**Folding crop-spraying drone, 30 L**

**Who it is for**
- Farm dealers sell it from a catalogue to growers and spraying contractors. They treat small, wet or steep fields that a tractor can't enter.
- One person brings it in a van, opens it, sprays, and swaps battery and tank between flights.

**Product**
- A battery-powered hexacopter with a lift-out liquid tank and spray nozzles.

**Targets**
- Payload: 30 L, 30 kg.
- Mass ready to fly, with battery and an empty tank: 36.5 kg.
- Loaded hover: 0.13 h on one battery, at no more than 10.4 kW.
- Full thrust: at least 1.5 times the take-off weight.
- Airframe: bears 265 N of lift at each rotor, so that stronger propellers can follow.
- Spraying: empties the tank within one battery charge.
- Folded: within 1,350 x 850 x 1,000 mm, standing on its own feet, with propellers and spray gear still fitted.
- Folding, battery change and tank change: one person, no tools.
- Flight: follows a planned route, holds its height over the crop and senses obstacles.

**Constraints**
- Battery: 51.8 V nominal, to suit the 14-cell chargers that dealers stock.
- Use: outdoors and wet, -10 to 50 °C, with fertiliser and pesticide on every surface.
- Volume: 300 a year.
- Cost: a middle-priced product. Cost matters, but not ahead of safe flight.

**Maker**
- A light-aircraft and farm-equipment firm with machining, sheet metal, welding and electronics assembly. Suppliers cover composites, castings, extrusions, springs, rubber, plastics moulding and forming, printed parts, circuit boards and finishing.

The designer's answer:

**1. What each rotor must lift**

Take-off mass is 36.5 + 30 = 66.5 kg, or 652 N, so each rotor carries 109 N. The structure is sized for 265 N at each.

I choose 840 mm propellers, driven directly. They give 120 N at 2,950 rpm, which is the hover at my estimated 73.2 kg, and 186 N at 3,700 rpm. At 4,500 rpm they would give 275 N, over the structure's 265 N, so the speed controllers are set to stop at 3,700 rpm.
- Six 762 mm propellers give 684 N for 10.4 kW. The estimated mass weighs 718 N, for which they would take 10.4 x (718/684)^1.5 = 11.19 kW against the 10.4 kW allowed. At 840 mm it is 11.19 x 762/840 = 10.15 kW.
- A 914 mm one would leave 31 mm, in plan, between the tips of the side rotors, whose axes stand 945 mm apart along the body.

**2. Arms that fold in two directions**

Fixed nose and tail arms would make the aircraft 2,086 mm long. They therefore drop 90°. From a pivot 633 mm up, the arm reaches 548 mm to the rotor and 66 mm on to its lamp, which leaves 19 mm over the ground. That sets the height of the legs.

The side arms are 834 mm long from the hinge. Folded down, they would need a body at least 174 mm higher, and the aircraft would pass 1,000 mm. They swing level instead, the front pair back by 105° and the rear pair forward by 99°. The rear hinges stand 52 mm higher, so the arms cross.

**3. Taking lift past a hinge**

Side arms see 265 x 0.768 = 204 N·m at the hinge. A pin alone would put that moment through short bushes, and play there would grow at the rotor. So a 29.9 mm round stub stands out of each milled 7075 fork, and the arm's slotted sleeve closes over it. A spring plunger with a taper pin wedges the two together.

At nose and tail, lift presses the arm's socket against a flat under a fixed stub. A threaded collar holds the arm up at rest and also locks it when it hangs. It takes 13 turns to free, which is slow, but it needs no tool.

All arm tubes are 7075, 40 x 1.5 mm. Just beyond the side socket's plug the stress is 265 x 618 / 1,683 mm³ = 97 MPa.

Carbon tubes would be lighter. They cost more, and need insulating from every aluminium socket in wet fertiliser. Their mass stays part of my question to the buyer in section 11.

**4. A body with two holes through it**

Tank and battery both drop through the body. Two 2 mm 6061 decks stand 50 mm apart on box sections. One 4 mm plate would weigh the same as the pair, with about 1/500 of their bending stiffness. Sleeves inside the box sections carry the squeeze of the bolts.

The full tank's load lies about 70 mm ahead of centre and the battery 134 mm behind it. Their moments, 30 x 70 = 2,100 and 10.9 x 134 = 1,461 kg·mm, partly cancel.

**5. Motor, bearings and blades**

| | Needed | Available |
|---|---|---|
| Hover torque | 4.9 N·m | 5 N·m rated |
| Full-speed torque | 7.5 N·m | 10 N·m peak |
| Speed | 3,700 rpm | 5,180 rpm unloaded (100 rpm/V x 51.8 V) |

Hover leaves little of the rated torque, so the heat of the windings must be measured at 50 °C.

Two 6001 bearings, 42 mm between centres, carry the shaft. A clip under the lower one passes lift into the stator hub.

Blades fold on 8 mm shoulder screws held on both sides, by hub and strap. Folded, a blade lies along its arm and reaches 420 - 34 = 386 mm from its screw, short of the hinge at 548 or 768 mm. At 3,600 blades a year, moulding in PA6-GF30 pays. Each eye is moulded round a bronze bush. Neighbouring rotors turn opposite ways. Two rotors carry blades whose kinked edge leads, so there are four moulds instead of two.

**6. Two hundred amps without a circuit board**

Loaded hover draws 10,150 / 51.8 = 196 A, and full thrust up to an estimated 404 A for seconds. Copper track would be too thin for that. Two 35 mm² leads feed a pair of 16 x 3 mm copper bars at the rear, and 10 mm² pairs inside the side beams feed a second pair in front. Bolted lugs join these leads to the bars. The battery and its socket are bought for 300 A lasting and 550 A for 10 s.

Arm leads run inside the tubes and cross each hinge over an acetal roller between two cheeks. A wall between gaskets keeps water that enters beside the battery out of the rear power bay.

**7. Liquid from tank to crop**

The tank is rotationally moulded HDPE, 3 mm thick. This suits a hollow shape with a handle at 300 a year. It rests on rubber pads and is held by a slam latch.

Two 5 L/min pumps feed eight size 015 nozzles. At 3 bar these pass 8 x 0.59 = 4.7 L/min, so 30 L takes 6.4 min. Four lances hang in the rotors' downwash on friction hinges, which give way to a blow that pushes them outward. Hoses are 12 mm to the pumps and 8 mm beyond.

**8. Making 300 a year**

- Decks, bridge and straps: laser-cut sheet. Tray and brackets are also bent.
- Beams, tubes, legs and skids: sawn stock, drilled in jigs.
- Forks, sockets, pods and hubs: milled or turned from bar. Volume is too low to repay dies, and the seats need machining anyway.
- Blades and leg clamps: injection moulded. Each leg clamp is two halves, so no mould needs a core through a tube.
- Hood and rear cover: vacuum-formed ASA with drafted sides.
- Bought: motor windings and magnets, speed controllers, battery, socket, pumps, nozzles, flight controller, satellite receivers, radars, latches, plungers and fasteners.

**9. Order of assembly**

1. Lay radars, latch, beams, sleeves, front hinges, end hinges and power boards on the bottom deck.
2. Close with the top deck, which already carries the rear hinges and battery socket.
3. Add battery guides, tray, pumps and landing gear.
4. Bond and pin the arm tubes; fit lances, locks and rotor units.
5. Bolt up the lugs through the deck hatches, then fit the bridge.
6. Fit avionics, covers, tank and battery; propellers go on last.

**10. Service and folding**

- A rotor unit comes off with its clamp screws and one key screw, once its leads are freed.
- A side hinge's pin is driven out through a small hole above it, after its keeper is removed; at the rear, the cover comes off first.
- Before the tank lifts out, two self-sealing couplings and one plug are undone by hand.
- A 12 V pump of 20 L/min, run off the van, is to come in the box with its hose, but isn't in the model yet. It would fill the tank in place through the filler neck, in 30 / 20 = 1.5 min. With a coupling half that fits the tank's outlet, it would also draw the tank empty. The handbook must forbid lifting a full tank.
- Rear lances swing up while the rear arms pass over the front ones, then come down again.

**11. Check against the brief**

- **30 L, 30 kg:** to be tested; the estimated volume is 30.6 L, and the 2% to spare could go in moulding shrinkage, so the mould must allow for it.
- **36.5 kg ready to fly:** missed. The aluminium structure and the 10.9 kg battery bring my estimate to 43.2 kg, to be weighed. Carbon tubes would save under 1 kg, and 43.2 - 36.5 = 6.7 kg has to be found. Will the buyer pay to redesign the structure, or accept 43.2 kg?
- **10.4 kW in hover:** to be tested, with 2% to spare. At that mass the rotors must give 73.2 x 9.81 = 718 N, which takes 10.4 x (718/684)^1.5 x 762/840 = 10.15 kW. Air at 50 °C is 288 / 323 = 0.89 as dense as at 15 °C, which makes it 10.15 / √0.89 = 10.8 kW: missed there, unless the mass comes down.
- **0.13 h:** to be tested. It uses 10.15 x 0.13 = 1.32 kWh of the battery's 51.8 x 32 = 1.66 kWh, which leaves a fifth for landing. At 50 °C, 10.8 kW leaves only about 16%, so flights there must be shorter unless the mass comes down. A 28 Ah battery, 1.4 kg lighter, would leave about 12%. A fifth is barely enough: the hover must be timed, and the pack tried in its bay.
- **Thrust of 1.5 times weight:** to be tested; 6 x 186 = 1,116 N is 1.7 times the target weight and 1.55 times the estimated one. At 50 °C that falls to 1.55 x 0.89 = 1.38, a miss that the target mass would cure (1.7 x 0.89 = 1.51). The blades must show their 186 N at 3,700 rpm. That speed takes 3,700 / 100 = 37 V and the losses on top, and the battery, whose voltage sags at 404 A, must still hold it late in a charge.
- **265 N at each rotor:** to be tested over the whole load path; the arm tubes bear it, at 97 MPa against a yield of about 500 MPa.
- **Tank emptied on one charge:** to be tested; 6.4 min of spraying leaves little for the flight out and back.
- **Folded size:** met, about 1,190 x 745 x 905 mm of the 1,350 x 850 x 1,000 mm allowed.
- **One person, no tools:** no tools, met: plungers, collars, latches and couplings work by hand. One person, missed for a full tank: it weighs 32 kg, and its handle must rise to about 1.3 m. It is therefore to be filled and drained in place by the pump of section 10, once that is added, and lifted out only when empty, at about 2 kg. Loading the van alone isn't solved: without battery and tank, 43.2 - 10.9 - 2 = 30 kg remain, which need a ramp or hoist.
- **Route, height and obstacles:** to be tested; the satellite pair and two radars are fitted.
- **51.8 V battery:** met, 14 cells x 3.7 V.
- **Wet, chemicals, -10 to 50 °C:** to be tested.
- **300 a year:** the processes suit it, but the machining hours must be added up against the maker's capacity.
- **Cost:** not costed; parts, moulds and labour must be priced before release.

One limit remains with the blades. Wet glass-filled nylon tires under repeated load, and the edge of the eye's bore is its most stressed point. Full speed is therefore a rating for seconds, and blade life must be tested. A thrown blade can injure, so the flight controller must count the running time of each rotor's blades, and refuse to start once they reach their replacement age; that function has still to be written. The test must set that age, and no aircraft is delivered before it has.

To the buyer: the model that follows doesn't have a lighter structure, which waits for your answer on the mass, or the filling pump, which is still to be added. The blade-life test, the counting of blade running time and the timed hover hold up its release, because they guard people and the landing reserve.

design.py (build123d, millimetres) builds the pieces and their assembly, and ends with product, the parts list, where each made piece names the folder of its shop programs. Part 1 of 4:

FILE: design.py
"""Folding crop-spraying hexacopter with a 30 L lift-out tank. The nose points to -x, and the right side is +y."""

import math
from collections import defaultdict, namedtuple
from functools import cache, partial

from build123d import *


UP, DOWN, AFT, FORE, RIGHT, LEFT = (0, 0, 1), (0, 0, -1), (1, 0, 0), (-1, 0, 0), (0, 1, 0), (0, -1, 0)
SIDES = (1, -1)
PITCH = {3: 0.5, 4: 0.7, 5: 0.8, 6: 1, 8: 1.25, 10: 1.5, 12: 1.75}  # ISO 261 coarse
CLEAR = {3: 3.4, 4: 4.5, 5: 5.5, 8: 9, 10: 11}  # ISO 273 medium
LEAD_IN = 0.5
Holes = namedtuple("Holes", "kind d depth along points")  # kind: drill, flat (bottomed), ream, tap or tap through
Strip = namedtuple("Strip", "line width t cuts")  # cuts: (leg, along it, across, length, width, corner radius)
Beam = namedtuple("Beam", "length width mitres holes")
Plunger = namedtuple("Plunger", "thread length pin tip cone stroke flats collar knob grip")  # a bought spring index plunger

# Chassis
BELLY_Z, PLATE, FRAME_H, BOX_WALL = 633, 2, 50, 1.5  # high enough for the nose and tail arms to hang plumb, 19 clear of the ground
HALF_H = FRAME_H / 2
ARM_Z = BELLY_Z + PLATE + HALF_H
DECK_Z = ARM_Z + HALF_H + PLATE
REAR_ARM_Z = DECK_Z + HALF_H
BEAM_Y, BEAM_W, BEAM_X, BEAM_PORT_X, BEAM_PORT = 163, 30, (-176, 319), 238, 32
WALL_W, CROSS_X, CROSS_BOLT_Y = 20, (-201, 59, 209), 82
NOSE_WALL_X, NOSE_WALL_ON_FORK, NOSE_WALL_BOLTS = -380, -66, (-50, 79)
TAIL_WALL_X, TAIL_WALL_BOLTS = (307, 372), (-35, 50)
DECK_PLAN = [(-431, 0), (-397, 142), (-266, 183), (-270, 238), (-259, 246), (-207, 262), (-142, 199),
    (192, 187), (239, 246), (326, 246), (326, 172), (377, 73), (401, 61), (406, 0)]
BELLY_PLAN = [(-402, 33), (-256, 172), (-268, 238), (-259, 246), (-207, 262), (-142, 199), (205, 186), (320, 178), (402, 33)]
BRIDGE_PLAN = [(241, 67), (198, 67), (198, 160), (222, 208), (248, 239), (318, 239), (318, 170), (312, 95), (350, 70)]
BRIDGE_T, CRUSH_D, CRUSH_BORE = 3, 10, 6
TANK_BAY = [(-191, 101), (-145, 148), (49, 148)]
NOSE_HATCH, TAIL_HATCH = [(-345, 42), (-284, 93), (-264, 93), (-264, 58), (-236, 58)], [(256, 60), (340, 60)]  # the power boards pass through
COAMING_X, COAMING_W, COAMING_R, COAMING_WALL = (249, 347), 134, 12, 2
SPRING_PIN_D, SPRING_PIN_L = 6, 10  # they locate each arm root in both plates and take its shear
DRAINS = [(x, s * 55) for x in (-315, 325) for s in SIDES]

# Arms. On an arm, x runs outward from the hinge and y away from the side that it folds to.
FRONT_PIVOT, FRONT_HEADING, FRONT_FOLD = (-212, 244), 109.2, 105
REAR_PIVOT, REAR_HEADING, REAR_FOLD = (262, 232), 76.3, 99
SIDE_REACH, ARM_OFFSET = 768, 19
END_PIVOT_X, END_PIVOT_Z, END_REACH, END_FOLD = 429, -27, 548, 90
TUBE_D, TUBE_WALL, TUBE_SEAT, BUSHED_HOLE = 40, 1.5, 40.2, 18
PLUG_D, PLUG_BORE, PLUG_L, DOWEL_IN, DOWEL_L = 36.8, 30, 55, 45, 40  # each socket ends in a plug that is bonded and pinned in its tube
CHANNEL_W, CHANNEL_END, ROLLER_D, ROLLER_BORE, ROLLER_W = 16, 13, 25, 12.5, 15.4  # the leads cross each hinge between two cheeks and over a roller

# Side hinge: a round stub stands out of each fork, and the arm's slotted sleeve swings shut over it
PIN_AT, KEEPER_AT, KEEPER_T, PIN_BORE, PIN_D, PIN_FLOAT = (0, 0), (-9, 7), 2, 10, 9.95, 0.4
BUSH_SEAT, BUSH_D, BUSH_L, BUSH_FLANGE_D, BUSH_FLANGE = 12, 12.03, 10, 16, 1.4
FORK_GAP, TONGUE, TONGUE_R, FORK_NOSE_R = 34, 31, 11, 12
SIDE_STUB_D, SIDE_STUB_END, SIDE_STUB_SLOT = PLUG_BORE - 0.1, 70, 14
SIDE_STUB_PROFILE = [(SIDE_STUB_D + 1.6, FORK_NOSE_R), (SIDE_STUB_D, FORK_NOSE_R + 0.8), (SIDE_STUB_D, SIDE_STUB_END - 1), (SIDE_STUB_D - 2, SIDE_STUB_END)]
LOCK_AT, LOCK_FACE, SIDE_LOCK = (59, ARM_OFFSET), 22, Plunger(10, 7, 6, 5, 5.5, 6.5, 14, 9, 22, 12)
SEAT_D, SEAT_L, SEAT_TOP, SEAT_OFFSET = 10, 6, 14, 0.1  # the offset makes the taper pin wedge the sleeve against the stub
SEAT_AT = tuple(Vector(LOCK_AT) + Vector(-LOCK_AT[1], LOCK_AT[0]).normalized() * SEAT_OFFSET)[:2]
JAW_X, JAW_FLOOR, SLOT_R = (-18, 19.5), 13, 6.5
FORK_BACK, FORK_SIDE, FORK_PORT, FORK_WEB = -120, 52, -94, -22
FORK_PLAN = [(FORK_NOSE_R, -9), (FORK_NOSE_R, 42), (-8, FORK_SIDE), (FORK_BACK, FORK_SIDE), (FORK_BACK, 2), (-80, 2), (-42, -26)]
FORK_POCKET = [(-8, 48), (-59, 48), (-59, 38), (-73, 38), (-73, 48), (-106, 48), (-106, 38), (-116, 38), (-116, 16),
    (-106, 16), (-106, 6), (-82, 6), (-82, 16), (-68, 16), (-68, 0), (-41, -20), (FORK_WEB, -14), (FORK_WEB, 16), (-8, 22)]
FORK_CORNERS, FORK_POCKET_R = [11, 3, 6, 4, 4, 10, 6], 4.5
FORK_SCREWS = [(-75, 9), (-66, 45), (-113, 9), (-113, 45)]
FORK_DROP, FORK_PINS = (-103, 27), [(-13, -8), (1, 39)]
EAR_CAP_AT, EAR_CAP_D = (-26, 28), 28
FORK_HOLES = [
    Holes("ream", PIN_BORE, FRAME_H, DOWN, [(0, 0, HALF_H)]),
    Holes("ream", SEAT_D, FRAME_H, DOWN, [(*SEAT_AT, HALF_H)]),
    *(Holes("tap", 5, 13, (0, 0, -s), [(x, y, s * HALF_H) for x, y in FORK_SCREWS]) for s in SIDES),
    *(Holes("tap through", 5, HALF_H - FORK_GAP / 2, (0, 0, -s), [(*KEEPER_AT, s * HALF_H)]) for s in SIDES),
    *(Holes("drill", SPRING_PIN_D, SPRING_PIN_L, (0, 0, -s), [(x, y, s * HALF_H) for x, y in FORK_PINS]) for s in SIDES),
    Holes("flat", 22, FORK_SIDE, LEFT, [(FORK_PORT, FORK_SIDE, 0)]),
]
SLEEVE_D, SLEEVE_X, SLEEVE_SLOT_END = 46, (CHANNEL_END, 95), 77
SIDE_SOCKET_HOLES = {hand: [  # hand: the face that takes the lock, which lies underneath
    Holes("ream", BUSH_SEAT, TONGUE, DOWN, [(0, 0, TONGUE / 2)]),
    Holes("flat", 18, SLEEVE_D / 2 - LOCK_FACE, (0, 0, -hand), [(*LOCK_AT, hand * SLEEVE_D / 2)]),
    Holes("tap through", SIDE_LOCK.thread, SIDE_LOCK.length + 1, (0, 0, -hand), [(*LOCK_AT, hand * LOCK_FACE)]),
    Holes("drill", 4, TUBE_D, LEFT, [(SLEEVE_X[1] + DOWEL_IN, ARM_OFFSET + TUBE_D / 2, 0)]),
] for hand in SIDES}

# Nose and tail hinge: the arm's socket closes under a round stub, and a collar screws over both
STUB_W, STUB_X, STUB_FLOOR, STUB_FLAT = 64, (-71, 12), -17, -4
BARREL_D, BARREL_X, BARREL_COVE, STUB_EAR_Z, HEEL_RELIEF = 49, -24, 10.5, -43, 9
SPIGOT_D, SPIGOT_END, SPIGOT_TAPER, END_STUB_D, END_STUB_END = 45.6, 23, 8, 34, 46
STUB_POCKET = (-48.5, 37, 36, 6.5)
STUB_SCREWS, STUB_PINS = [(x, s * 25) for x in (-64, -38) for s in SIDES], [(-51, s * 25) for s in SIDES]
STUB_HOLES = [
    Holes("ream", PIN_BORE, STUB_W, LEFT, [(0, STUB_W / 2, END_PIVOT_Z)]),
    *(Holes("tap", 5, 12, (0, 0, -s), [(x, y, s * HALF_H) for x, y in STUB_SCREWS]) for s in SIDES),
    *(Holes("drill", SPRING_PIN_D, SPRING_PIN_L - PLATE, (0, 0, -s), [(x, y, s * HALF_H) for x, y in STUB_PINS]) for s in SIDES),
    Holes("flat", 20, 6, AFT, [(STUB_X[0], 0, 0)]),
]
END_SHOULDER, END_SLEEVE_D, END_TUBE_X, CRADLE_W, END_WEB_X = 25, 42, 64, END_STUB_D + 0.4, (53, 61)
COLLAR_D, COLLAR_BORE, COLLAR_START, COLLAR_END, COLLAR_THREAD, COLLAR_PITCH = 52, 46, 14, 81, 45, 2
COLLAR_TURNS, COLLAR_TURNS_OUT, COLLAR_LIP = 13, 17, (TUBE_D + 0.5, 66)
COLLAR_TURNS_HANGING = (END_PIVOT_Z - STUB_EAR_Z - COLLAR_START) / COLLAR_PITCH  # here its rim meets the stub's ears, and locks the hanging arm
END_THREAD_X, COLLAR_THREAD_X = (29, 61), (29, 45)
BRAKE_RING, BRAKE_GROOVE_D, BRAKE_GROOVE_X = (TUBE_D, 2), 43.2, (69, 71.7)  # ISO 3601-2 groove in the collar; the O-ring keeps it from shaking loose
RING_LEAD_IN = (0.6, 2)  # on both ends of the tube: the O-ring goes on at the root, clear of the holes, and is renewed over the tip
END_SOCKET_HOLES = [
    Holes("ream", BUSH_SEAT, TONGUE, LEFT, [(0, TONGUE / 2, END_PIVOT_Z)]),
    Holes("drill", 4, TUBE_D, LEFT, [(END_TUBE_X + DOWEL_IN, TUBE_D / 2, 0)]),
]
CLIP_GROOVE_D, CLIP_GROOVE_W = 8, 1.05  # DIN 6799 size 8
SIDE_PIN_L = FRAME_H + PLATE - PIN_FLOAT
SIDE_PIN_PROFILE = [(PIN_D - 1.6, 0), (PIN_D, 0.8), (PIN_D, SIDE_PIN_L - 0.8), (PIN_D - 1.6, SIDE_PIN_L)]
END_PIN_PROFILE = [(13, -2.5), (14, -2), (14, 0), (PIN_D, 0), (PIN_D, STUB_W + 3), (PIN_D - 1.6, STUB_W + 3.8)]
END_PIN_GROOVE = STUB_W + 0.2

# Motor pod, about the motor's axis at the height of the tube
POD_W, POD_X, POD_Z, POD_TUBE_END = 58, (-80, 46), (-24, 24), -40
ESC_X, ESC_Z = -38, (-18, 12)  # the controller sits in a step, with its fins flush with the underside
POD_PLAN = [(POD_X[0], POD_W / 2), (41, POD_W / 2), (POD_X[1], 19)]
POD_POCKET, POD_ROOF = (2.5, 71, 53, 11), 19
POD_SLIT, POD_SLIT_END, POD_LEDGE = 1.5, -54, (-43, 20.5, -12)
HUB_PILOT, HUB_SCREW_R, VENT_R, PHASE_HOLE, POD_KEY_X = 34, 21, 32, 9, -47
DISH_VENTS = [(VENT_R * math.cos(a), VENT_R * math.sin(a)) for a in map(math.radians, range(-30, 330, 30))]
PHASES = DISH_VENTS[:3]
HUB_SCREWS = [(HUB_SCREW_R * math.cos(a), HUB_SCREW_R * math.sin(a)) for a in map(math.radians, range(45, 360, 90))]
POD_CLAMP_SCREWS = [(x, 24.5) for x in (-74, -61.5)]
ESC_SCREWS = [(x, s * 25.5) for x in (-33, 38) for s in SIDES]
LAMP_SCREWS = [(s * 9, 4) for s in SIDES]
POD_HOLES = [
    Holes("drill", CLEAR[4], POD_Z[1] - POD_ROOF, DOWN, [(x, y, POD_Z[1]) for x, y in HUB_SCREWS]),
    Holes("drill", PHASE_HOLE, POD_Z[1] - POD_ROOF, DOWN, [(x, y, POD_Z[1]) for x, y in PHASES]),
    Holes("drill", CLEAR[4], -POD_LEDGE[2] - 1, UP, [(x, y, POD_LEDGE[2]) for x, y in POD_CLAMP_SCREWS]),
    Holes("tap", 4, 9, UP, [(x, y, POD_SLIT / 2) for x, y in POD_CLAMP_SCREWS]),
    Holes("tap through", 4, 4, UP, [(POD_KEY_X, 0, POD_Z[0])]),
    Holes("tap", 3, 7, UP, [(x, y, ESC_Z[0]) for x, y in ESC_SCREWS]),
    Holes("flat", BUSHED_HOLE, 10, AFT, [(POD_TUBE_END, 0, 0)]),
    Holes("tap through", 3, 8, FORE, [(POD_X[1], y, z) for y, z in LAMP_SCREWS]),
    Holes("drill", 4, 8, FORE, [(POD_X[1], 0, 0)]),
]

# Outrunner motor, 100 rpm/V
MOTOR_D, YOKE_BORE, STATOR_D, STATOR_BORE, STACK_Z, AIR_GAP, BELL_TOP = 100, 96, 90, 36, (54, 72), 0.5, 80
# The bearings are sealed 6001-2RS C3, listed by their plain size
SHAFT_D, BEARING_D, BEARING_W, BEARING_SPLIT, BEARING_SEAT = 12, 28, 8, 17.1, 28.02  # G7 seats; retaining compound sets under the wave spring's preload
HUB_FOOT = POD_Z[1] - 2
PRELOAD_GAP, SPACER_D, SPACER_BORE, SPACER_Z = 1.5, 16, 12.2, (HUB_FOOT + BEARING_W, STACK_Z[1] - BEARING_W)
DISH_Z, DISH_D, DISH_NOTCHES, DISH_NOTCH = (42, 45), 98, 30, (4, 43)
HUB_OUTSIDE = [(HUB_PILOT - 1, HUB_FOOT), (HUB_PILOT - 0.1, HUB_FOOT + 0.45), (HUB_PILOT - 0.1, POD_Z[1]), (50, POD_Z[1]),
    (50, DISH_Z[0]), (DISH_D - 4, DISH_Z[0]), (DISH_D, DISH_Z[0] + 2), (DISH_D, DISH_Z[1]),
    (40, DISH_Z[1]), (40, STACK_Z[0]), (STATOR_BORE - 0.05, STACK_Z[0]), (STATOR_BORE - 0.05, STACK_Z[1] - LEAD_IN), (STATOR_BORE - 1, STACK_Z[1])]
HUB_INSIDE = [(BEARING_D + 1, HUB_FOOT), (BEARING_SEAT, HUB_FOOT + LEAD_IN), (BEARING_SEAT, HUB_FOOT + BEARING_W), (24, HUB_FOOT + BEARING_W),
    (24, SPACER_Z[1] - PRELOAD_GAP), (BEARING_SEAT, SPACER_Z[1] - PRELOAD_GAP), (BEARING_SEAT, STACK_Z[1] - LEAD_IN), (BEARING_D + 1, STACK_Z[1])]
HUB_HOLES = [
    Holes("tap", 4, 8.5, UP, [(x, y, POD_Z[1]) for x, y in HUB_SCREWS]),
    Holes("drill", 10, DISH_Z[1] - DISH_Z[0], UP, [(x, y, DISH_Z[0]) for x, y in DISH_VENTS]),
]
BELL_OUTSIDE = [(YOKE_BORE - 1, 73), (YOKE_BORE - 0.05, 73.5), (YOKE_BORE - 0.05, 76), (MOTOR_D, 76), (MOTOR_D, 77.5), (MOTOR_D - 5, BELL_TOP)]
BELL_UNDERSIDE = [(16, STACK_Z[1]), (16, 73), (38, 73), (38, 77.5), (91, 77.5), (91, 73)]
BELL_VENTS, BELL_VENT_W = 12, 5
SHAFT_HEAD_D, SHAFT_PRESS, SHAFT_SEAT = 16, 0.04, SHAFT_D + 0.005  # k5 for the bearings
SHAFT_PROFILE = [(SHAFT_D - 1, 18), (SHAFT_SEAT, 18.5), (SHAFT_SEAT, STACK_Z[1]), (SHAFT_D + SHAFT_PRESS, STACK_Z[1] + LEAD_IN),
    (SHAFT_D + SHAFT_PRESS, BELL_TOP), (SHAFT_HEAD_D - 0.05, BELL_TOP), (SHAFT_HEAD_D - 0.05, BELL_TOP + 2.5), (SHAFT_HEAD_D - 1, BELL_TOP + 3)]
SHAFT_GROOVE = HUB_FOOT - 0.1 - CLIP_GROOVE_W

# Folding propeller, 33 x 19 inch: 120 N at 2,950 rpm and 4.9 N m in a loaded hover, 186 N at 3,700 rpm and 7.5 N m
PROP_R, BLADE_PIVOT_R, BLADE_ROOT, BLADE_EYE_R, BLADE_BOLT_D, WASHER_T, BLADE_FOLD = 420, 34, 14, 12, 8, 0.5, (-95, 95)
BLADE_CUFF, CUFF_H, ROOT_DRAFT = (26, 4), 4, 1
EYE_DEPTH = BLADE_ROOT - CUFF_H  # the eye lies mostly below the chord, so that the blade's pull offsets the moment of its lift
BLADE_BOLT_L, BLADE_BOLT_M, BLADE_BOLT_THREAD_L, BLADE_BOLT_HEAD = 20, 6, 8, (12, 3, 4)  # head: across, high, key
# Each eye is moulded round a bush, which spreads the bolt's load and turns on its shoulder between the washers
EYE_BUSH_D, EYE_BUSH_BORE = 12, BLADE_BOLT_D + 0.05
YOKE_W, YOKE_T, YOKE_BOSS_L, STRAP_T = 24, 10.5, 36, 3
YOKE_L, YOKE_H = 2 * BLADE_PIVOT_R + YOKE_W, YOKE_T + BLADE_ROOT + 2 * WASHER_T  # hub and strap back the whole face of each blade washer
BLADE_BOLT_SEAT = BLADE_BOLT_L - STRAP_T - (YOKE_H - YOKE_T) + 0.2  # deeper than the shoulder goes, so that the head presses the washers
PROP_SCREWS = [(a * 12, b * 7) for a in SIDES for b in SIDES]
BELL_HOLES = [Holes("tap through", 4, 7, DOWN, [(x, y, BELL_TOP) for x, y in PROP_SCREWS])]
YOKE_HOLES = [
    Holes("ream", SHAFT_HEAD_D, YOKE_H, DOWN, [(0, 0, YOKE_H)]),
    Holes("drill", CLEAR[4], YOKE_H, DOWN, [(x, y, YOKE_H) for x, y in PROP_SCREWS]),
    Holes("flat", BLADE_BOLT_D, BLADE_BOLT_SEAT, DOWN, [(s * BLADE_PIVOT_R, 0, YOKE_T) for s in SIDES]),
    Holes("tap through", BLADE_BOLT_M, YOKE_T - BLADE_BOLT_SEAT, DOWN, [(s * BLADE_PIVOT_R, 0, YOKE_T - BLADE_BOLT_SEAT) for s in SIDES]),
]
# H7 seats for the 8 mm shoulders of the blade bolts, which stand in double shear
STRAP_HOLES = [Holes("ream", BLADE_BOLT_D, STRAP_T, DOWN, [(s * BLADE_PIVOT_R, 0, STRAP_T) for s in SIDES])]
# radius, leading edge, trailing edge, pitch angle, thickness, camber, rise of the chord
BLADE_ROWS = [(BLADE_PIVOT_R, BLADE_EYE_R, -BLADE_EYE_R, 0, 4, 1.8, 0), (50, 15.5, -13.5, 0, 4.6, 1.5, 0), (72, 17, -18, 12, 5.2, 1.5, 0.3),
    (139, 22, -35, 15, 6.6, 3.9, 0.3), (209, 25, -24, 15.5, 5.5, 3.9, 2.5), (309, 30, -8, 14, 3.3, 3, 3.5), (PROP_R, 35, 10, 11, 2.2, 1.8, 3.5)]
SWEPT_BLADE_ROWS = [(r, -trail, -lead, *section) for r, lead, trail, *section in BLADE_ROWS]  # the same outline with its kinked edge leading
# The two sides of the eye run on under the blade as ribs, which give the root its depth without a thick wall
BLADE_RIB_Y, BLADE_RIB_COVE = 5.6, 1  # their inner flanks
BLADE_RIBS = [(BLADE_EYE_R - BLADE_RIB_Y, EYE_DEPTH), (4.5, EYE_DEPTH), (4.5, 8), (4, -0.8)]  # width, and depth below the chord, at the first four radii

# Landing gear
SKID_Y, SKID_X, SKID_D, FOAM_D, FOAM_L = 324, (-467, 533), 25, 52, 232
SKID_Z = FOAM_D / 2
LEG_X, LEG_D, LEG_SPLAY, LEG_TOP, LEG_BOLT, BRACE_Z, BRACE_D = (-133, 177), 30, 13.5, 9, 33, 230, 25
LEG_WAY = Vector(0, math.sin(math.radians(LEG_SPLAY)), -math.cos(math.radians(LEG_SPLAY)))
LEG_RUN, BRACE_RUN = ((z - BELLY_Z) / LEG_WAY.Z for z in (SKID_Z, BRACE_Z))
LEG_Y = SKID_Y - LEG_RUN * LEG_WAY.Y
LEG_L = round(LEG_RUN - LEG_TOP - SKID_D / 2 - 1)
BRACE_Y = LEG_Y + BRACE_RUN * LEG_WAY.Y
BRACE_L = 2 * round(BRACE_Y - 21)
LEG_BOLT_X, LEG_BLOCK_W, LEG_BLOCK_OUT, LEG_BOSS = 24, 42, 30, (22, 45)
POST_T, POST_W, POST_SCREW_X, POST_SCREW_Z = 3, (35, 16), 11, -7
LEG_BLOCK_PLAN = [(-31, -24), (31, -24), (31, -8), (LEG_BLOCK_W / 2, 2), (LEG_BLOCK_W / 2, LEG_BLOCK_OUT),
    (-LEG_BLOCK_W / 2, LEG_BLOCK_OUT), (-LEG_BLOCK_W / 2, 2), (-31, -8)]
LEG_BLOCK_CORNERS, LEG_BOSS_W, LEG_SEAT = [4, 4, 4, 10, 3, 3, 10, 4], 38, LEG_D + 0.2
LEG_SOCKET_HOLES = [
    Holes("tap", 5, 13, DOWN, [(s * LEG_BOLT_X, BEAM_Y - LEG_Y, 0) for s in SIDES]),
    Holes("tap", 5, 10.5, LEFT, [(s * POST_SCREW_X, LEG_BLOCK_OUT, POST_SCREW_Z) for s in SIDES]),
    Holes("drill", CLEAR[5], LEG_BOSS_W, FORE, [tuple(LEG_WAY * LEG_BOLT + (LEG_BOSS_W / 2, 0, 0))]),
]
SHELL_WALL, SHELL_GAP, TEE_BOLT = 3.5, 0.1, 40
SKID_TEE = (SKID_D, 80, LEG_D, 55, 90)  # run: bore and length; branch: bore, length and angle
BRACE_TEE = (LEG_D, 72, BRACE_D, 52, 90 - LEG_SPLAY)
HOLDER_D, ARM_CLIP_BACK, ARM_CLIP_W, ARM_CLIP_WALL, ARM_CLIP_MOUTH = 10, 24, 10, 0.8, 31

# Spray lances
LANCE_X, LANCE_Y, LANCE_SKEW, LANCE_DROP = 581, -39, 19, 220
ROD_D, ROD_WALL, ROD_TOP, BAR_D, BAR_L, LANCE_TEE_X, LANCE_HOSE_Y = 16, 3, -24, 20, 204, -20, 18
KNUCKLE_T, KNUCKLE_R, KNUCKLE_NECK, KNUCKLE_TANG = 8, 10, 12, (5.6, 12)  # a friction hinge under the clamp
FRICTION_T, WAVE_T = 1, 0.5
CLEVIS_W, CLEVIS_Z, CLEVIS_ROOF, CLEVIS_GAP, CLEVIS_SCREW_X = 20, (-10, 30), 16, KNUCKLE_T + 2 * FRICTION_T, 5.5
CLEVIS_HOLES = [
    Holes("tap through", 4, CLEVIS_Z[1] - CLEVIS_ROOF, DOWN, [(s * CLEVIS_SCREW_X, 0, CLEVIS_Z[1]) for s in SIDES]),
    Holes("drill", 5.1, CLEVIS_W, LEFT, [(0, CLEVIS_W / 2, 0)]),
]
KNUCKLE_HOLES = [Holes("drill", 5.1, KNUCKLE_T, DOWN, [(0, 0, KNUCKLE_T)])]
CLEVIS_EDGE = Vector(CLEVIS_W / 2, 0, CLEVIS_ROOF)  # swung up, the knuckle's neck meets it
LANCE_SWING = round(CLEVIS_EDGE.get_angle(Vector(DOWN)) - math.degrees(math.asin(KNUCKLE_NECK / 2 / CLEVIS_EDGE.length)), 1)
NOZZLE_OUT, NOZZLE_PORT_Z, NOZZLE_CAP_Z, NOZZLE_SCREW = 10, -22, -34, 7
NOZZLE_PROFILE = [(BAR_D - 4.5, -15), (BAR_D - 3.3, -14), (BAR_D - 3.3, 0), (23, 0), (23, 20), (15, 22), (15, 24), (21, 26), (22, 31), (20, 36), (14, 38)]
CLAMP_L, CLAMP_RING_D, CLAMP_TAB, CLAMP_EAR, CLAMP_SLIT, CLAMP_COVE = 40, 47, (30, -53, 5), (14, 34.5, 8), 2, 5.5
LANCE_PIVOT_Z = CLAMP_RING_D / 2 - CLAMP_TAB[2] - CLEVIS_Z[1]  # high enough for a rear arm's clevis to pass over the front arm
CLAMP_SCREWS = [(s * 13.5, 29.5) for s in SIDES]
LANCE_CLAMP_HOLES = {hand: [
    Holes("drill", CLEAR[4], CLAMP_EAR[2] - 1, UP, [(x, y, -CLAMP_EAR[2]) for x, y in CLAMP_SCREWS]),
    Holes("tap through", 4, CLAMP_EAR[2] - CLAMP_SLIT / 2, UP, [(x, y, CLAMP_SLIT / 2) for x, y in CLAMP_SCREWS]),
    Holes("drill", CLEAR[4], CLAMP_TAB[2], DOWN, [tuple(Vector(s * CLEVIS_SCREW_X, 0).rotate(Axis.Z, -hand * LANCE_SKEW) + (0, LANCE_Y, CLAMP_RING_D / 2)) for s in SIDES]),
] for hand in SIDES}
HOSE_D, SUCTION_D, HOSE_Z, HOSE_TURN, HOSE_CLIP_X, LEG_CLIP_AT, LEG_CLIP_EYE = 8, 12, -25.5, 45, (150, 330, 530), 70, 20
PUMP_X, PUMP_Y, PUMP_PORT_Z, PUMP_PLATE_X, PUMP_SCREW_Z, METER_Y = -246, 42, BELLY_Z - 95, -213, (0, 65), 122

# Covers
RIM_Z, COVER_WALL, COVER_R, COVER_DRAFT, GASKET_W, GASKET_T = DECK_Z + 2.7, 2, 5, 3, 5, 4
HOOD_PLAN = [(-429, 0), (-395, 140), (-266, 181), (-166, 181)]
HOOD_BACK = [(-210, 0), (-210, 124), (-166, 172)]
HOOD_RIDGE, HOOD_FALL = [(-440, 33), (-320, 98), (-160, 118)], 9
HOOD_FACETS = [((-394, 137, 44), (-266, 180, 18), (-262, 128, 93)), ((-266, 180, 18), (-160, 180, 18), (-262, 128, 93))]
COVER_PLAN = [(71, 0), (71, 173), (323, 173), (375, 68)]
EAR_PLAN = [(172, 0), (172, 158), (240, 244), (324, 244), (324, 0)]
BOSS_PLAN = [(300, 71), (378, 71), (399, 60), (404, 0)]
COVER_FLOOR, COVER_RAIL, COVER_BOSS = 56, 69, 78
RAIL_OUTER, RAIL_INNER, BOSS_TOP = [(71, 161), (318, 161)], [(0, 135), (300, 135), (333, 65)], [(318, 0), (318, 57), (380, 57), (380, 0)]
COVER_WINDOW = [(50, 128), (222, 128), (222, 70), (246, 70)]
BOSS_RIB, BOSS_RIB_TOP = [(360, 26), (404, 26)], ((382, 0, 75), (382, 1, 75), (402, 0, 70))
EAR_MOUTH_Y, EAR_MOUTH_Z = 222, 49
BRACKET_W, BRACKET_T = 12, 2

# Tank
PAD_T, TANK_WALL, TANK_R, RUBBER_T, RUBBER_FITTED = 10, 3, 8, 2, 1.6
TANK_Z = DECK_Z + PAD_T
TANK_PLAN = [(-205, 0), (-205, 122), (-148, 184), (62, 184), (62, 0)]
TANK_SIDE, TANK_LEDGE, TANK_TOP, TANK_TOWER = 80, 94, 124, 176
CROWN_PLAN = [(-185, 0), (-185, 112), (-155, 143), (62, 143)]
TOWER_PLAN = [(-193, 0), (-193, 92), (-178, 108), (-98, 90), (-98, 0)]
WELL_PLAN = [(-186, 0), (-186, 98), (-142, 143), (44, 143), (44, 0)]
WELL_X, WELL_STRAIGHT, WELL_TAPER = (WELL_PLAN[0][0] + WELL_PLAN[-1][0]) / 2, 70, 1.5  # the taper leaves room for the full tank to bulge
WELL_DEPTH, SUMP_DEPTH, SUMP_HALF, OUTLET_X, WAIST_Z = 320, 352, 58, -60, (-185, -145)
SUMP_SLOPE = math.degrees(math.atan2(SUMP_DEPTH - WELL_DEPTH, WELL_PLAN[-1][0] - WELL_X - SUMP_HALF))
FOOT_AT, FOOT_D, FOOT_WALL, FOOT_L = (91, 65), 20, 3, 80
RUB_STRIP, RUB_LEAD_IN = (60, 40, 4), 60
LATCH_AT, LATCH_SCREW_X, LATCH_BOLT, LATCH_BOLT_Z, LATCH_STROKE = (-60, 187), 14, (16, -56, -12), (-19, -3), 16
LATCH_POCKET = (40, 127, (-84.5, -58))
HANDLE_W, HANDLE_Z, HANDLE_POST_X, HANDLE_WEB_X = 32, (150, 172), 36, -64
FILLER_X, FILLER_TILT = -150, 10
FILLER = Pos(FILLER_X, 0, TANK_TOWER + (FILLER_X - TOWER_PLAN[-1][0]) * math.tan(math.radians(FILLER_TILT))) * Rot(0, -FILLER_TILT, 0)
OUTLET = Pos(OUTLET_X, 0, -SUMP_DEPTH) * Rot(180, 0, 0)
NECK_HOLE, NECK_THREAD, NECK_PITCH, NECK_THREAD_Z = 66, 88, 3, (8, 22)
NECK_OUTSIDE = [(NECK_HOLE - 1.4, -3), (NECK_HOLE - 0.4, -2.5), (NECK_HOLE - 0.4, 0), (74, 0), (74, NECK_THREAD_Z[0]), (NECK_THREAD - 3, NECK_THREAD_Z[0]),
    (NECK_THREAD, NECK_THREAD_Z[0] + 1.5), (NECK_THREAD, NECK_THREAD_Z[1] - 1.5), (NECK_THREAD - 3, NECK_THREAD_Z[1])]
NECK_INSIDE = [(60, -3), (60, 13), (76, 13), (76, NECK_THREAD_Z[1])]
CAP_D, CAP_Z, CAP_SEAT, CAP_RELIEF, SEAL_T = 100, (7, 30.5), 24.5, (89, 6), 3
CAP_OUTSIDE = [(CAP_D - 2, CAP_Z[0]), (CAP_D, CAP_Z[0] + 1), (CAP_D, CAP_Z[1] - 2), (CAP_D - 4, CAP_Z[1])]
OUTLET_PORTS, FLOAT_X = [(-8, s * 15) for s in SIDES], 14
FITTING_Z, FITTING_SHANK, ELBOW_Z, SENSOR_H = CAP_Z[1] + RUBBER_FITTED, 15, 13, 20
FILLER_CAP_HOLES = [Holes("drill", 8.2, CAP_Z[1] - CAP_SEAT, DOWN, [(0, 0, CAP_Z[1])])]
OUTLET_CAP_HOLES = [Holes("drill", d + 0.2, CAP_Z[1] - CAP_SEAT, DOWN, [(x, y, CAP_Z[1]) for x, y in at]) for d, at in ((12, OUTLET_PORTS), (8, [(FLOAT_X, 0)]))]
REST_PAD = (-40, 186, 20)

# Battery
BATTERY_X, BATTERY_SIZE, TRAY_Z, BATTERY_PAD_X, CASE_SCREW = 134, (124, 252, 310), BELLY_Z - 140, 44, (4, 8)
BATTERY_Z = TRAY_Z + PAD_T
BATTERY_HANDLE, BATTERY_GAUGE = Pos(2, 0, BATTERY_SIZE[2]), Pos(-39, 0, BATTERY_SIZE[2] - 1)
CONTACT_X, CONTACT_Y, CONTACT_W, CONTACT_T, CONTACT_Z = 220, 24, 22, 4, (30, 66)
SOCKET_X, SOCKET_H, SOCKET_SCREWS = (200, 240), 46, [(230, s * 45) for s in SIDES]
TRAY_T, GUIDE_SECTION, GUIDE_ENTERS, BATTERY_PLAY, BATTERY_FOOT = 2, (12, 24), 5, 1, (8, 24)
HOOK_W, HOOK_X, HOOK_Z, HOOK_BUTTON, HOOK_STROKE = 24, (80, 100, 105.5), (246, 258), (87, 94), 6
GUIDE_Y = BATTERY_SIZE[1] / 2 - GUIDE_ENTERS + GUIDE_SECTION[1] / 2
GUIDE_L = DECK_Z - PLATE - TRAY_Z
GUIDE_HOLES = [Holes("tap", 5, 17, UP, [(0, 0, 0)]), Holes("tap", 5, 17, DOWN, [(0, 0, GUIDE_L)])]

# Boards and avionics
BOARD_T, BOARD_HOLE, STANDOFF_D = 1.6, 3.2, 4.2
POWER_BOARD, POWER_BOARD_X, POWER_STANDOFF = (80, 100), (-277, 297), 20
POWER_SCREWS = [(x, s * y) for x, y in ((-35, 45), (13, 41)) for s in SIDES]
PLUS, MINUS = -1, 1
BUS_BAR, BUS_X, BUS_SCREW_Y = (16, 98, 3), {PLUS: -5, MINUS: 31}, (12, -23)
SIDE_STUD_Y, END_STUD_Y, STUD_L = 41, -5, 15
BUS_HOLES = [Holes(kind, d, BUS_BAR[2], DOWN, [(0, y, BUS_BAR[2]) for y in ys]) for kind, d, ys in (
    ("drill", 5, (SIDE_STUD_Y, END_STUD_Y, -SIDE_STUD_Y)), ("drill", 6, (CONTACT_Y,)), ("tap through", 3, BUS_SCREW_Y))]
LUG_T, LUG_L, LUG_D, FEED_LUG_T, FEED_LUG_X, FEED_LUG_H = 1.5, 22, 8.5, 3, 15, 20
POWER_SOCKETS = {"arm+": (-35, 35), "battery": (-35, 22), "trunk": (-35, 4), "end": (-35, -11), "antenna": (-35, -23), "arm-": (-35, -35),
    "hub": (-23, 38), "module": (-23, -38)}
HUB_BOARD, HUB_BOARD_X, HUB_STANDOFF = (48, 150), -239, 10
HUB_BOARD_SCREWS = [(a * 19, b * 70) for a in SIDES for b in SIDES]
HUB_SOCKETS = {"supply": (16, 0), "pump+": (16, 54), "pump-": (16, -54), "meter+": (0, 66), "meter-": (0, -66),
    "controller": (-18, 46), "reserve": (-10, 46), "front": (-18, 21), "rear": (-18, 3),
    "obstacle": (-18, -15), "terrain": (-18, -29), "level": (-18, -50)}
CONTROLLER_AT, CONTROLLER_SIZE, DAMPER_T = (-327, 110), (72, 46, 22), 5
RECEIVER_AT, ANTENNA_AT, CAMERA_AT, OBSTACLE_AT, TERRAIN_AT = (-308, -112), (-365, -92), (-382, 92), (-342, 0), (240, 0)
CAMERA_SCREW_Y, RADAR_SCREW_Y, LEAD_HOLE = 12, 25, 12
MODULE_AT, MODULE_SIZE, TAIL_ANTENNA_AT, AERIALS = (-376, 0), (44, 30, 14), (333, 0), [(-290, s * 64) for s in SIDES]
GROMMETS, GROMMET_HOLE = [(-232, s * 92) for s in SIDES], 20
FEED_LEAD_D, TRUNK_LEAD_D, ARM_LEAD_D, DATA_LEAD_D = 11.5, 6.5, 5, 4  # 35, 10 and 6 mm2 in silicone; a CAN lead


# ---- Sketches and features that many pieces share


def both_sides(half):
    """An outline from its half on +y."""
    return half + [(x, -y) for x, y in half[::-1] if y]


def outline(points, r=0):
    """A face on the XY plane; r rounds all its corners, or is a radius for each."""
    radii = r if isinstance(r, list) else [r] * len(points)
    turning = sum(a[0] * b[1] - a[1] * b[0] for a, b in zip(points, points[1:] + points[:1]))
    face = Face(Wire.make_polygon(points if turning > 0 else points[::-1]))
    for point, radius in zip(points, radii):
        if radius:
            face = face.fillet_2d(radius, [face.vertices().sort_by_distance((*point, 0))[0]])
    return face


def half_section(outside, inside=None, axis=Axis.Z):
    """The sketch of a turned piece from its (diameter, place along the axis) corners."""
    corners = outside + (inside or [(0, outside[0][1]), (0, outside[-1][1])])[::-1]
    return Face(Wire.make_polygon([(d / 2, 0, z) if axis == Axis.Z else (z, d / 2, 0) for d, z in corners]))


def round_bar(d, length, at=(0, 0, 0), along=UP, mode=Mode.ADD):
    add(Solid.make_cylinder(d / 2, length, Plane(at, z_dir=along)), mode=mode)


def bore(d, depth, at=(0, 0, 0), along=UP):
    round_bar(d, depth, at, along, Mode.SUBTRACT)


def lead_in(d, at, along):
    add(Solid.make_cone(d / 2 + LEAD_IN, d / 2 - LEAD_IN, 2 * LEAD_IN, Plane(at, z_dir=along)), mode=Mode.SUBTRACT)


def block(x, y, z, r=0, mode=Mode.ADD):
    """A block between limits, with upright edges of radius r; a single number is a centred size."""
    (x0, x1), (y0, y1), (z0, z1) = (sorted(v) if isinstance(v, tuple) else (-v / 2, v / 2) for v in (x, y, z))
    extrude(Pos(0, 0, z0) * outline([(x0, y0), (x1, y0), (x1, y1), (x0, y1)], r), z1 - z0, UP, mode=mode)


def groove(d, start, end, axis=Axis.Z):
    revolve(half_section([(d + 8, start), (d + 8, end)], [(d, start), (d, end)], axis), axis, mode=Mode.SUBTRACT)


def drill(holes):
    for h in holes:
        way = Vector(h.along)
        for at in h.points:
            bore(h.d, h.depth + (h.kind in ("drill", "tap through")) * 0.5, at, way)
            if h.kind == "tap":
                bore(h.d - PITCH[h.d], h.depth + 3 * PITCH[h.d], at, way)
            if h.kind == "ream":
                lead_in(h.d, at, way)
                lead_in(h.d, way * h.depth + at, -way)


def round_holes(d, points):
    with Locations(*[tuple(p)[:2] for p in points]):
        Circle(d / 2, mode=Mode.SUBTRACT)


def tube(d, wall, length, holes=(), along=AFT):
    with BuildPart() as part:
        round_bar(d, length, along=along)
        bore(d - 2 * wall, length, along=along)
        drill(holes)
    return part.part


def ring(d, inside, height):
    return tube(d, (d - inside) / 2, height, along=UP)


def strip_legs(strip):
    """For each leg of a bent strip, the plane in the middle of its thickness, from the corner where it starts."""
    corners = [Vector(x, 0, z) for x, z in strip.line]
    return [Plane(a, x_dir=b - a, z_dir=(b - a).cross(Vector(RIGHT))) for a, b in zip(corners, corners[1:])]


def bent(strip):
    """Sheet bent along a line in the XZ plane, with an inside radius of one thickness."""
    legs, t = strip_legs(strip), strip.t
    points, radii = [], []
    for side in SIDES:
        for (x, z), a, b in list(zip(strip.line, legs[:1] + legs, legs + legs[-1:]))[::side]:
            mitre = (a.z_dir + b.z_dir) * (side * t / 2 / (1 + a.z_dir.dot(b.z_dir)))
            points.append((x + mitre.X, z + mitre.Z))
            radii.append(0 if a is b else t if side * b.x_dir.dot(a.z_dir) > 0 else 2 * t)
    with BuildPart() as part:
        extrude(Plane.XZ * outline(points, radii), strip.width / 2, both=True)
        for leg, along, across, length, width, r in strip.cuts:
            with BuildSketch(legs[leg]), Locations((along, across)):
                if length == 2 * r:
                    Circle(r)
                else:
                    RectangleRounded(length, width, r)
            extrude(amount=t / 2, both=True, mode=Mode.SUBTRACT)
    return part.part


def strip_hole(leg, along, across, d):
    return (leg, along, across, d, d, d / 2)


def flanks(points, z, lean):
    """The faces through a line of points at height z, which runs clockwise; they lean in by that angle as they rise."""
    rise = Vector(0, 0, math.tan(math.radians(lean)))
    return [Plane((*a, z), z_dir=Vector(a[1] - b[1], b[0] - a[0]).normalized() + rise) for a, b in zip(points, points[1:])]


def facet(a, b, c, looks=1):
    normal = (Vector(b) - Vector(a)).cross(Vector(c) - Vector(a))
    return Plane(a, z_dir=normal if normal.Z * looks > 0 else -normal)


def levels(low, high):
    return [Plane((0, 0, low), z_dir=DOWN), Plane((0, 0, high), z_dir=UP)]


def faceted(faces, inset):
    """The solid that lies inset behind all these faces and their mirror images on -y."""
    body = Solid.make_box(2000, 2000, 2000, Plane((-1000, -1000, -1000)))
    for face in faces:
        at, out = face.origin, face.z_dir
        for s in SIDES if abs(out.Y) > 1e-6 else (1,):
            body = body.split(Plane((at.X, s * at.Y, at.Z), z_dir=(out.X, s * out.Y, out.Z)).offset(-inset), Keep.BOTTOM)
    return body


def grown(core, r):
    """A core grown by r, which rounds its edges."""
    return core.solid().offset_3d(None, r, kind=Kind.ARC)


def spot(place, *point):
    return (place * Pos(*point)).position


def way_of(place, way):
    return spot(place, *way) - place.position


def side_hinge(front, side):
    """Where a side hinge lies. Half of them lie upside down, so that one fork serves all four."""
    (x, y), heading, z = (FRONT_PIVOT, FRONT_HEADING, ARM_Z) if front else (REAR_PIVOT, REAR_HEADING, REAR_ARM_Z)
    return Pos(x, side * y, z) * Rot(0, 0, side * heading) * Rot(0 if (side > 0) == front else 180, 0, 0)


def end_hinge(end):
    return Rot(0, 0, 90 - 90 * end) * Pos(END_PIVOT_X, 0, ARM_Z)


def power_board_place(end):
    return Pos(POWER_BOARD_X[end > 0], 0, BELLY_Z + POWER_STANDOFF) * Rot(0, 0, 90 - 90 * end)


# ---- Chassis


def box_beam(beam):
    with BuildPart() as part:
        with BuildSketch(Plane.YZ):
            Rectangle(beam.width, FRAME_H)
            Rectangle(beam.width - 2 * BOX_WALL, FRAME_H - 2 * BOX_WALL, mode=Mode.SUBTRACT)
        extrude(amount=beam.length, both=True)
        for end, mitre in zip((-1, 1), beam.mitres):
            split(bisect_by=Plane((end * beam.length / 2, 0, 0), z_dir=(end, -end * math.tan(math.radians(mitre)), 0)), keep=Keep.BOTTOM)
        drill(beam.holes)
    return part.part


def bolt_holes(points):
    return Holes("drill", CRUSH_D + 0.2, FRAME_H, DOWN, [(x, y, HALF_H) for x, y in points])


def between(a, b, end_faces, bolts):
    """A bay wall from a to b whose ends fit faces of these headings, and where it lies on each side."""
    heading = math.degrees(math.atan2(b[1] - a[1], b[0] - a[0]))
    mitres = [round((heading - face) % 180 - 90, 1) for face in end_faces]
    places = [Pos((a[0] + b[0]) / 2, s * (a[1] + b[1]) / 2, ARM_Z) * Rot(0, 0, s * heading) * Rot(90 - 90 * s, 0, 0) for s in SIDES]
    return Beam(math.floor(math.dist(a, b) - 0.6), WALL_W, mitres, [bolt_holes([(x, 0) for x in bolts])]), places


@cache
def members():
    """Each box section of the chassis, and where its copies lie."""
    middle, front, across = sum(BEAM_X) / 2, side_hinge(True, 1), [s * CROSS_BOLT_Y for s in SIDES]
    bolts = [(x + s * LEG_BOLT_X - middle, 0) for x in LEG_X for s in SIDES]
    bolts += [(p.X - middle, p.Y - BEAM_Y) for p in (spot(side_hinge(False, 1), *at) for at in FORK_SCREWS[:2])]
    port = Holes("drill", BEAM_PORT, BOX_WALL, RIGHT, [(BEAM_PORT_X - middle, -BEAM_W / 2, 0)])
    corner = spot(front, FORK_BACK, 0)
    reach = corner.Y + (CROSS_X[0] - corner.X) * math.tan(math.radians(FRONT_HEADING - 90))
    nose_beam, nose_places = between((CROSS_X[0], -reach), (CROSS_X[0], reach), (90 - FRONT_HEADING, FRONT_HEADING - 90), across + [0])
    inner = BEAM_Y - BEAM_W / 2
    cross = [between((x, -inner), (x, inner), (0, 0), across) for x in CROSS_X[1:]]
    return {
        "Side beam": (Beam(BEAM_X[1] - BEAM_X[0], BEAM_W, (0, 0), [bolt_holes(bolts), port]),
            [Pos(middle, s * BEAM_Y, ARM_Z) * Rot(90 - 90 * s, 0, 0) for s in SIDES]),
        "Front beam": (nose_beam, nose_places[:1]),
        "Cross beam": (cross[0][0], [places[0] for _, places in cross]),
        "Nose wall": between(tuple(spot(front, NOSE_WALL_ON_FORK, FORK_SIDE))[:2], (NOSE_WALL_X, STUB_W / 2), (FRONT_HEADING, 0), NOSE_WALL_BOLTS),
        "Tail wall": between((TAIL_WALL_X[0], inner), (TAIL_WALL_X[1], STUB_W / 2), (0, 0), TAIL_WALL_BOLTS),
    }


def member_bolts(name):
    beam, places = members()[name]
    return [tuple(spot(place, *at))[:2] for place in places for at in beam.holes[0].points]


def fork_screws(front, which=FORK_SCREWS):
    return [tuple(spot(side_hinge(front, s), *at))[:2] for s in SIDES for at in which]


def stub_screws():
    return [tuple(spot(end_hinge(end), *at))[:2] for end in SIDES for at in STUB_SCREWS]


def fork_pins(front):
    return fork_screws(front, FORK_PINS)


def stub_pins():
    return [tuple(spot(end_hinge(end), *at))[:2] for end in SIDES for at in STUB_PINS]


def deck_holes():
    return [at for name in members() for at in member_bolts(name)] + fork_screws(True) + stub_screws()


def make_side_beam():
    return box_beam(members()["Side beam"][0])


def make_front_beam():
    return box_beam(members()["Front beam"][0])


def make_cross_beam():
    return box_beam(members()["Cross beam"][0])


def make_nose_wall():
    return box_beam(members()["Nose wall"][0])


def make_tail_wall():
    return box_beam(members()["Tail wall"][0])


def make_crush_sleeve():
    return ring(CRUSH_D, CRUSH_BORE, FRAME_H)  # carries a bolt's squeeze through a box section

def make_top_deck():
    with BuildPart() as part:
        with BuildSketch():
            add(outline(both_sides(DECK_PLAN), 3))
            for opening in (TANK_BAY, NOSE_HATCH, TAIL_HATCH):
                add(outline(both_sides(opening), 8), mode=Mode.SUBTRACT)
            with Locations((BATTERY_X, 0)):
                RectangleRounded(BATTERY_SIZE[0] + 3, BATTERY_SIZE[1] + 3, 4, mode=Mode.SUBTRACT)
            round_holes(CLEAR[5], deck_holes() + fork_screws(False, FORK_SCREWS[2:]) + SOCKET_SCREWS + [(BATTERY_X, s * GUIDE_Y) for s in SIDES])
            round_holes(CLEAR[5], fork_screws(True, [PIN_AT]) + fork_screws(False, [KEEPER_AT]))
            round_holes(CLEAR[PIN_BORE], fork_screws(False, [PIN_AT]))
            round_holes(SPRING_PIN_D, fork_pins(True) + fork_pins(False) + stub_pins())
            round_holes(GROMMET_HOLE, GROMMETS + fork_screws(True, [EAR_CAP_AT]))
            round_holes(BUSHED_HOLE, fork_screws(False, [FORK_DROP]))
            round_holes(STANDOFF_D, [(HUB_BOARD_X + x, y) for x, y in HUB_BOARD_SCREWS])
            round_holes(CLEAR[3], [(CAMERA_AT[0], CAMERA_AT[1] + s * CAMERA_SCREW_Y) for s in SIDES])
            round_holes(LEAD_HOLE, [CAMERA_AT])
        extrude(amount=PLATE)
    return part.part


def make_bottom_deck():
    with BuildPart() as part:
        with BuildSketch():
            add(outline(both_sides(BELLY_PLAN), 3))
            add(outline(both_sides(TANK_BAY), 8), mode=Mode.SUBTRACT)
            with Locations((BATTERY_X, 0)):
                RectangleRounded(BATTERY_SIZE[0] + 3, 2 * GUIDE_Y + GUIDE_SECTION[1] + 2, 4, mode=Mode.SUBTRACT)
            round_holes(CLEAR[5], deck_holes() + fork_screws(True, [KEEPER_AT]) + DRAINS)
            round_holes(CLEAR[PIN_BORE], fork_screws(True, [PIN_AT]))
            round_holes(GROMMET_HOLE, GROMMETS)
            round_holes(STANDOFF_D, [spot(power_board_place(end), *at) for end in SIDES for at in POWER_SCREWS])
            round_holes(CLEAR[3], [(x, y + s * RADAR_SCREW_Y) for x, y in (OBSTACLE_AT, TERRAIN_AT) for s in SIDES])
            round_holes(LEAD_HOLE, [OBSTACLE_AT, TERRAIN_AT])
            round_holes(SPRING_PIN_D, fork_pins(True) + stub_pins())
            round_holes(CLEAR[8], AERIALS)
            round_holes(CLEAR[3], [(LATCH_AT[0] + s * LATCH_SCREW_X, LATCH_AT[1]) for s in SIDES])
        extrude(amount=PLATE)
    return part.part


def make_bridge():
    """Holds the tops of the rear forks apart against the rotors' lift, and is the lid of the coaming; over each hinge pin it has a hole for a drift."""
    with BuildPart() as part:
        with BuildSketch():
            add(outline(both_sides(BRIDGE_PLAN), 2))
            round_holes(CLEAR[5], fork_screws(False, FORK_SCREWS + [PIN_AT]))
            round_holes(SPRING_PIN_D, fork_pins(False))
        extrude(amount=BRIDGE_T)
    return part.part


def coaming_plan(inset):
    (front, back), half = COAMING_X, COAMING_W / 2
    return outline(both_sides([(front + inset, half - inset), (back - inset, half - inset)]), COAMING_R - inset)


def coaming_ports():
    """Where leads pass the coaming's wall: the hole, its place on the inner face, and the way out."""
    (front, back), z = COAMING_X, DECK_Z + CONTACT_Z[0] - RIM_Z
    ports = [(GROMMET_HOLE if s else LEAD_HOLE, (front + COAMING_WALL, s * CONTACT_Y, z), FORE) for s in (*SIDES, 0)]
    return ports + [(LEAD_HOLE, (back - COAMING_WALL, 0, z), AFT)]


def make_coaming():
    """A wall round the tail hatch, squeezed between gaskets on deck and bridge: what runs in beside the battery stays out of the power bay."""
    high, rim = FRAME_H - 2 * (RIM_Z - DECK_Z), COAMING_WALL
    with BuildPart() as part:
        extrude(coaming_plan(0), high)
        extrude(coaming_plan(GASKET_W), high, mode=Mode.SUBTRACT)
        extrude(Pos(0, 0, rim) * coaming_plan(COAMING_WALL), high - 2 * rim, mode=Mode.SUBTRACT)
        for d, at, out in coaming_ports():
            bore(d, COAMING_WALL, at, out)
    return part.part


def make_coaming_gasket():
    with BuildPart() as part:
        extrude(coaming_plan(0), GASKET_T)
        extrude(coaming_plan(GASKET_W), GASKET_T, mode=Mode.SUBTRACT)
    return part.part


def tray_strip():
    wall, flange, depth = (BATTERY_SIZE[0] + TRAY_T) / 2 + BATTERY_PLAY, BATTERY_X - CROSS_X[1] + WALL_W / 2, BELLY_Z - TRAY_Z
    line = [(-flange, 0), (-wall, 0), (-wall, -depth), (wall, -depth), (wall, 0), (flange, 0)]
    cuts = [strip_hole(leg, along, s * CROSS_BOLT_Y, CLEAR[5]) for leg, along in ((0, WALL_W / 2), (4, flange - wall - WALL_W / 2)) for s in SIDES]
    cuts += [strip_hole(2, wall, s * GUIDE_Y, CLEAR[5]) for s in SIDES]
    cuts += [(leg, depth / 2, y, depth - 36, 74, 12) for leg in (1, 3) for y in (-90, 0, 90)]
    cuts += [(2, wall, y, 90, 22, 10) for y in range(-100, 101, 40)]
    return Strip(line, 2 * GUIDE_Y + 13, TRAY_T, cuts)


def make_battery_tray():
    return bent(tray_strip())


def pump_strip():
    x, port = PUMP_PLATE_X + PLATE / 2 - CROSS_X[0], BELLY_Z - PLATE / 2 - PUMP_PORT_Z
    cuts = [strip_hole(0, 9, s * CROSS_BOLT_Y, CLEAR[5]) for s in (*SIDES, 0)]
    cuts += [strip_hole(1, port - z, s * PUMP_Y, CLEAR[4]) for s in SIDES for z in PUMP_SCREW_Z]
    cuts += [strip_hole(1, port, s * METER_Y, CLEAR[4]) for s in SIDES]
    cuts += [(1, 42, s * 102, 50, 44, 8) for s in SIDES]
    return Strip([(9, 0), (x, 0), (x, -port - 20)], 2 * METER_Y + 32, PLATE, cuts)


def make_pump_bracket():
    return bent(pump_strip())


def make_battery_guide():
    with BuildPart() as part:
        block(*GUIDE_SECTION, (0, GUIDE_L))
        drill(GUIDE_HOLES)
    return part.part


# ---- Hinges and arms


def side_slot(start, end, width, y):
    """A slot along an arm with the corners that a cutter leaves, on its floor at y."""
    return Plane.XZ.offset(-y) * outline(both_sides([(start, width / 2), (end, width / 2)]), SLOT_R)


def jaw_slot():
    return side_slot(*JAW_X, FORK_GAP, JAW_FLOOR)


def stub_slot():
    return side_slot(0, SIDE_STUB_END + 2 * SLOT_R, SIDE_STUB_SLOT, ARM_OFFSET)


def sleeve_slot():
    return side_slot(0, SLEEVE_SLOT_END, PLUG_BORE, ARM_OFFSET)


def make_hinge_fork():
    """Its round stub carries the arm's lift. The leads run through the stub, and peel out of the slot in its side as the arm folds."""
    with BuildPart() as part:
        with BuildSketch():
            add(outline(FORK_PLAN, FORK_CORNERS))
            add(outline(FORK_POCKET, FORK_POCKET_R), mode=Mode.SUBTRACT)
        extrude(amount=HALF_H, both=True)
        revolve(Pos(0, ARM_OFFSET) * half_section(SIDE_STUB_PROFILE, axis=Axis.X), Axis((0, ARM_OFFSET, 0), AFT))
        bore(CHANNEL_W, SIDE_STUB_END - FORK_WEB + 2, (SIDE_STUB_END, ARM_OFFSET, 0), FORE)
        for slot in (jaw_slot(), stub_slot()):
            extrude(slot, FORK_SIDE, LEFT, mode=Mode.SUBTRACT)
        drill(FORK_HOLES)
    return part.part


def tongue_outline():
    with BuildSketch() as sketch:
        Circle(TONGUE_R)
        add(outline(both_sides([(0, TONGUE_R), (SLEEVE_X[0], TONGUE_R)])))
    return sketch.face()


def plug_profile(shoulder):
    return [(PLUG_D, shoulder), (PLUG_D, shoulder + PLUG_L - 1), (PLUG_D - 2, shoulder + PLUG_L)]


def side_sleeve_profile():
    start, end = SLEEVE_X
    return [(SLEEVE_D, start), (SLEEVE_D, end - 1), (SLEEVE_D - 2, end), *plug_profile(end)]


def side_socket(hand):
    """The slot in its sleeve passes over the fork's stub, which meets the far wall of the bore when the arm is open."""
    start, mouth = SLEEVE_X[0], (SLEEVE_X[1] + PLUG_L, ARM_OFFSET, 0)
    with BuildPart() as part:
        extrude(tongue_outline(), TONGUE / 2, both=True)
        block((-TONGUE_R - 1, start), FORK_SIDE, CHANNEL_W, mode=Mode.SUBTRACT)
        revolve(Pos(0, ARM_OFFSET) * half_section(side_sleeve_profile(), axis=Axis.X), Axis((0, ARM_OFFSET, 0), AFT))
        bore(PLUG_BORE, mouth[0] - start, mouth, FORE)
        lead_in(PLUG_BORE, mouth, FORE)
        extrude(sleeve_slot(), SLEEVE_D, RIGHT, mode=Mode.SUBTRACT)
        drill(SIDE_SOCKET_HOLES[hand])
    return part.part


def make_side_socket_a():
    return side_socket(1)


def make_side_socket_b():
    return side_socket(-1)


def bush_profiles():
    outside = [(BUSH_D - 0.6, -BUSH_L), (BUSH_D, 0.8 - BUSH_L), (BUSH_D, 0), (BUSH_FLANGE_D, 0), (BUSH_FLANGE_D, BUSH_FLANGE)]
    return outside, [(PIN_BORE, -BUSH_L), (PIN_BORE, BUSH_FLANGE)]


def make_hinge_bush():
    with BuildPart() as part:
        revolve(half_section(*bush_profiles()), Axis.Z)
    return part.part


def make_side_pin():
    with BuildPart() as part:
        revolve(half_section(SIDE_PIN_PROFILE), Axis.Z)
    return part.part


def make_lead_roller():
    """Runs on the inner ends of a hinge's two bushes; the leads bend round it at three diameters as the arm folds."""
    return ring(ROLLER_D, ROLLER_BORE, ROLLER_W)


def spigot_at(x):
    """A corner of the cone on which the collar seats."""
    return round(SPIGOT_D + 2 * (SPIGOT_END - x) * math.tan(math.radians(SPIGOT_TAPER)), 3), x


def spigot_profile():
    return [spigot_at(STUB_X[1]), spigot_at(SPIGOT_END - LEAD_IN), (SPIGOT_D - 2 * LEAD_IN, SPIGOT_END),
        (END_STUB_D, SPIGOT_END), (END_STUB_D, END_STUB_END - 1), (END_STUB_D - 2, END_STUB_END)]


def barrel_section():
    """Where the stub leaves the body it is round, with an ear for the pin under each side."""
    with BuildSketch() as section:
        add(outline([(-STUB_W / 2, STUB_EAR_Z), (STUB_W / 2, STUB_EAR_Z), (STUB_W / 2, 0), (-STUB_W / 2, 0)]))
        round_holes(2 * BARREL_COVE, [(s * (BARREL_D / 2 + BARREL_COVE), 0) for s in SIDES])
        Circle(BARREL_D / 2)
    return Plane.YZ.offset(BARREL_X) * section.face()
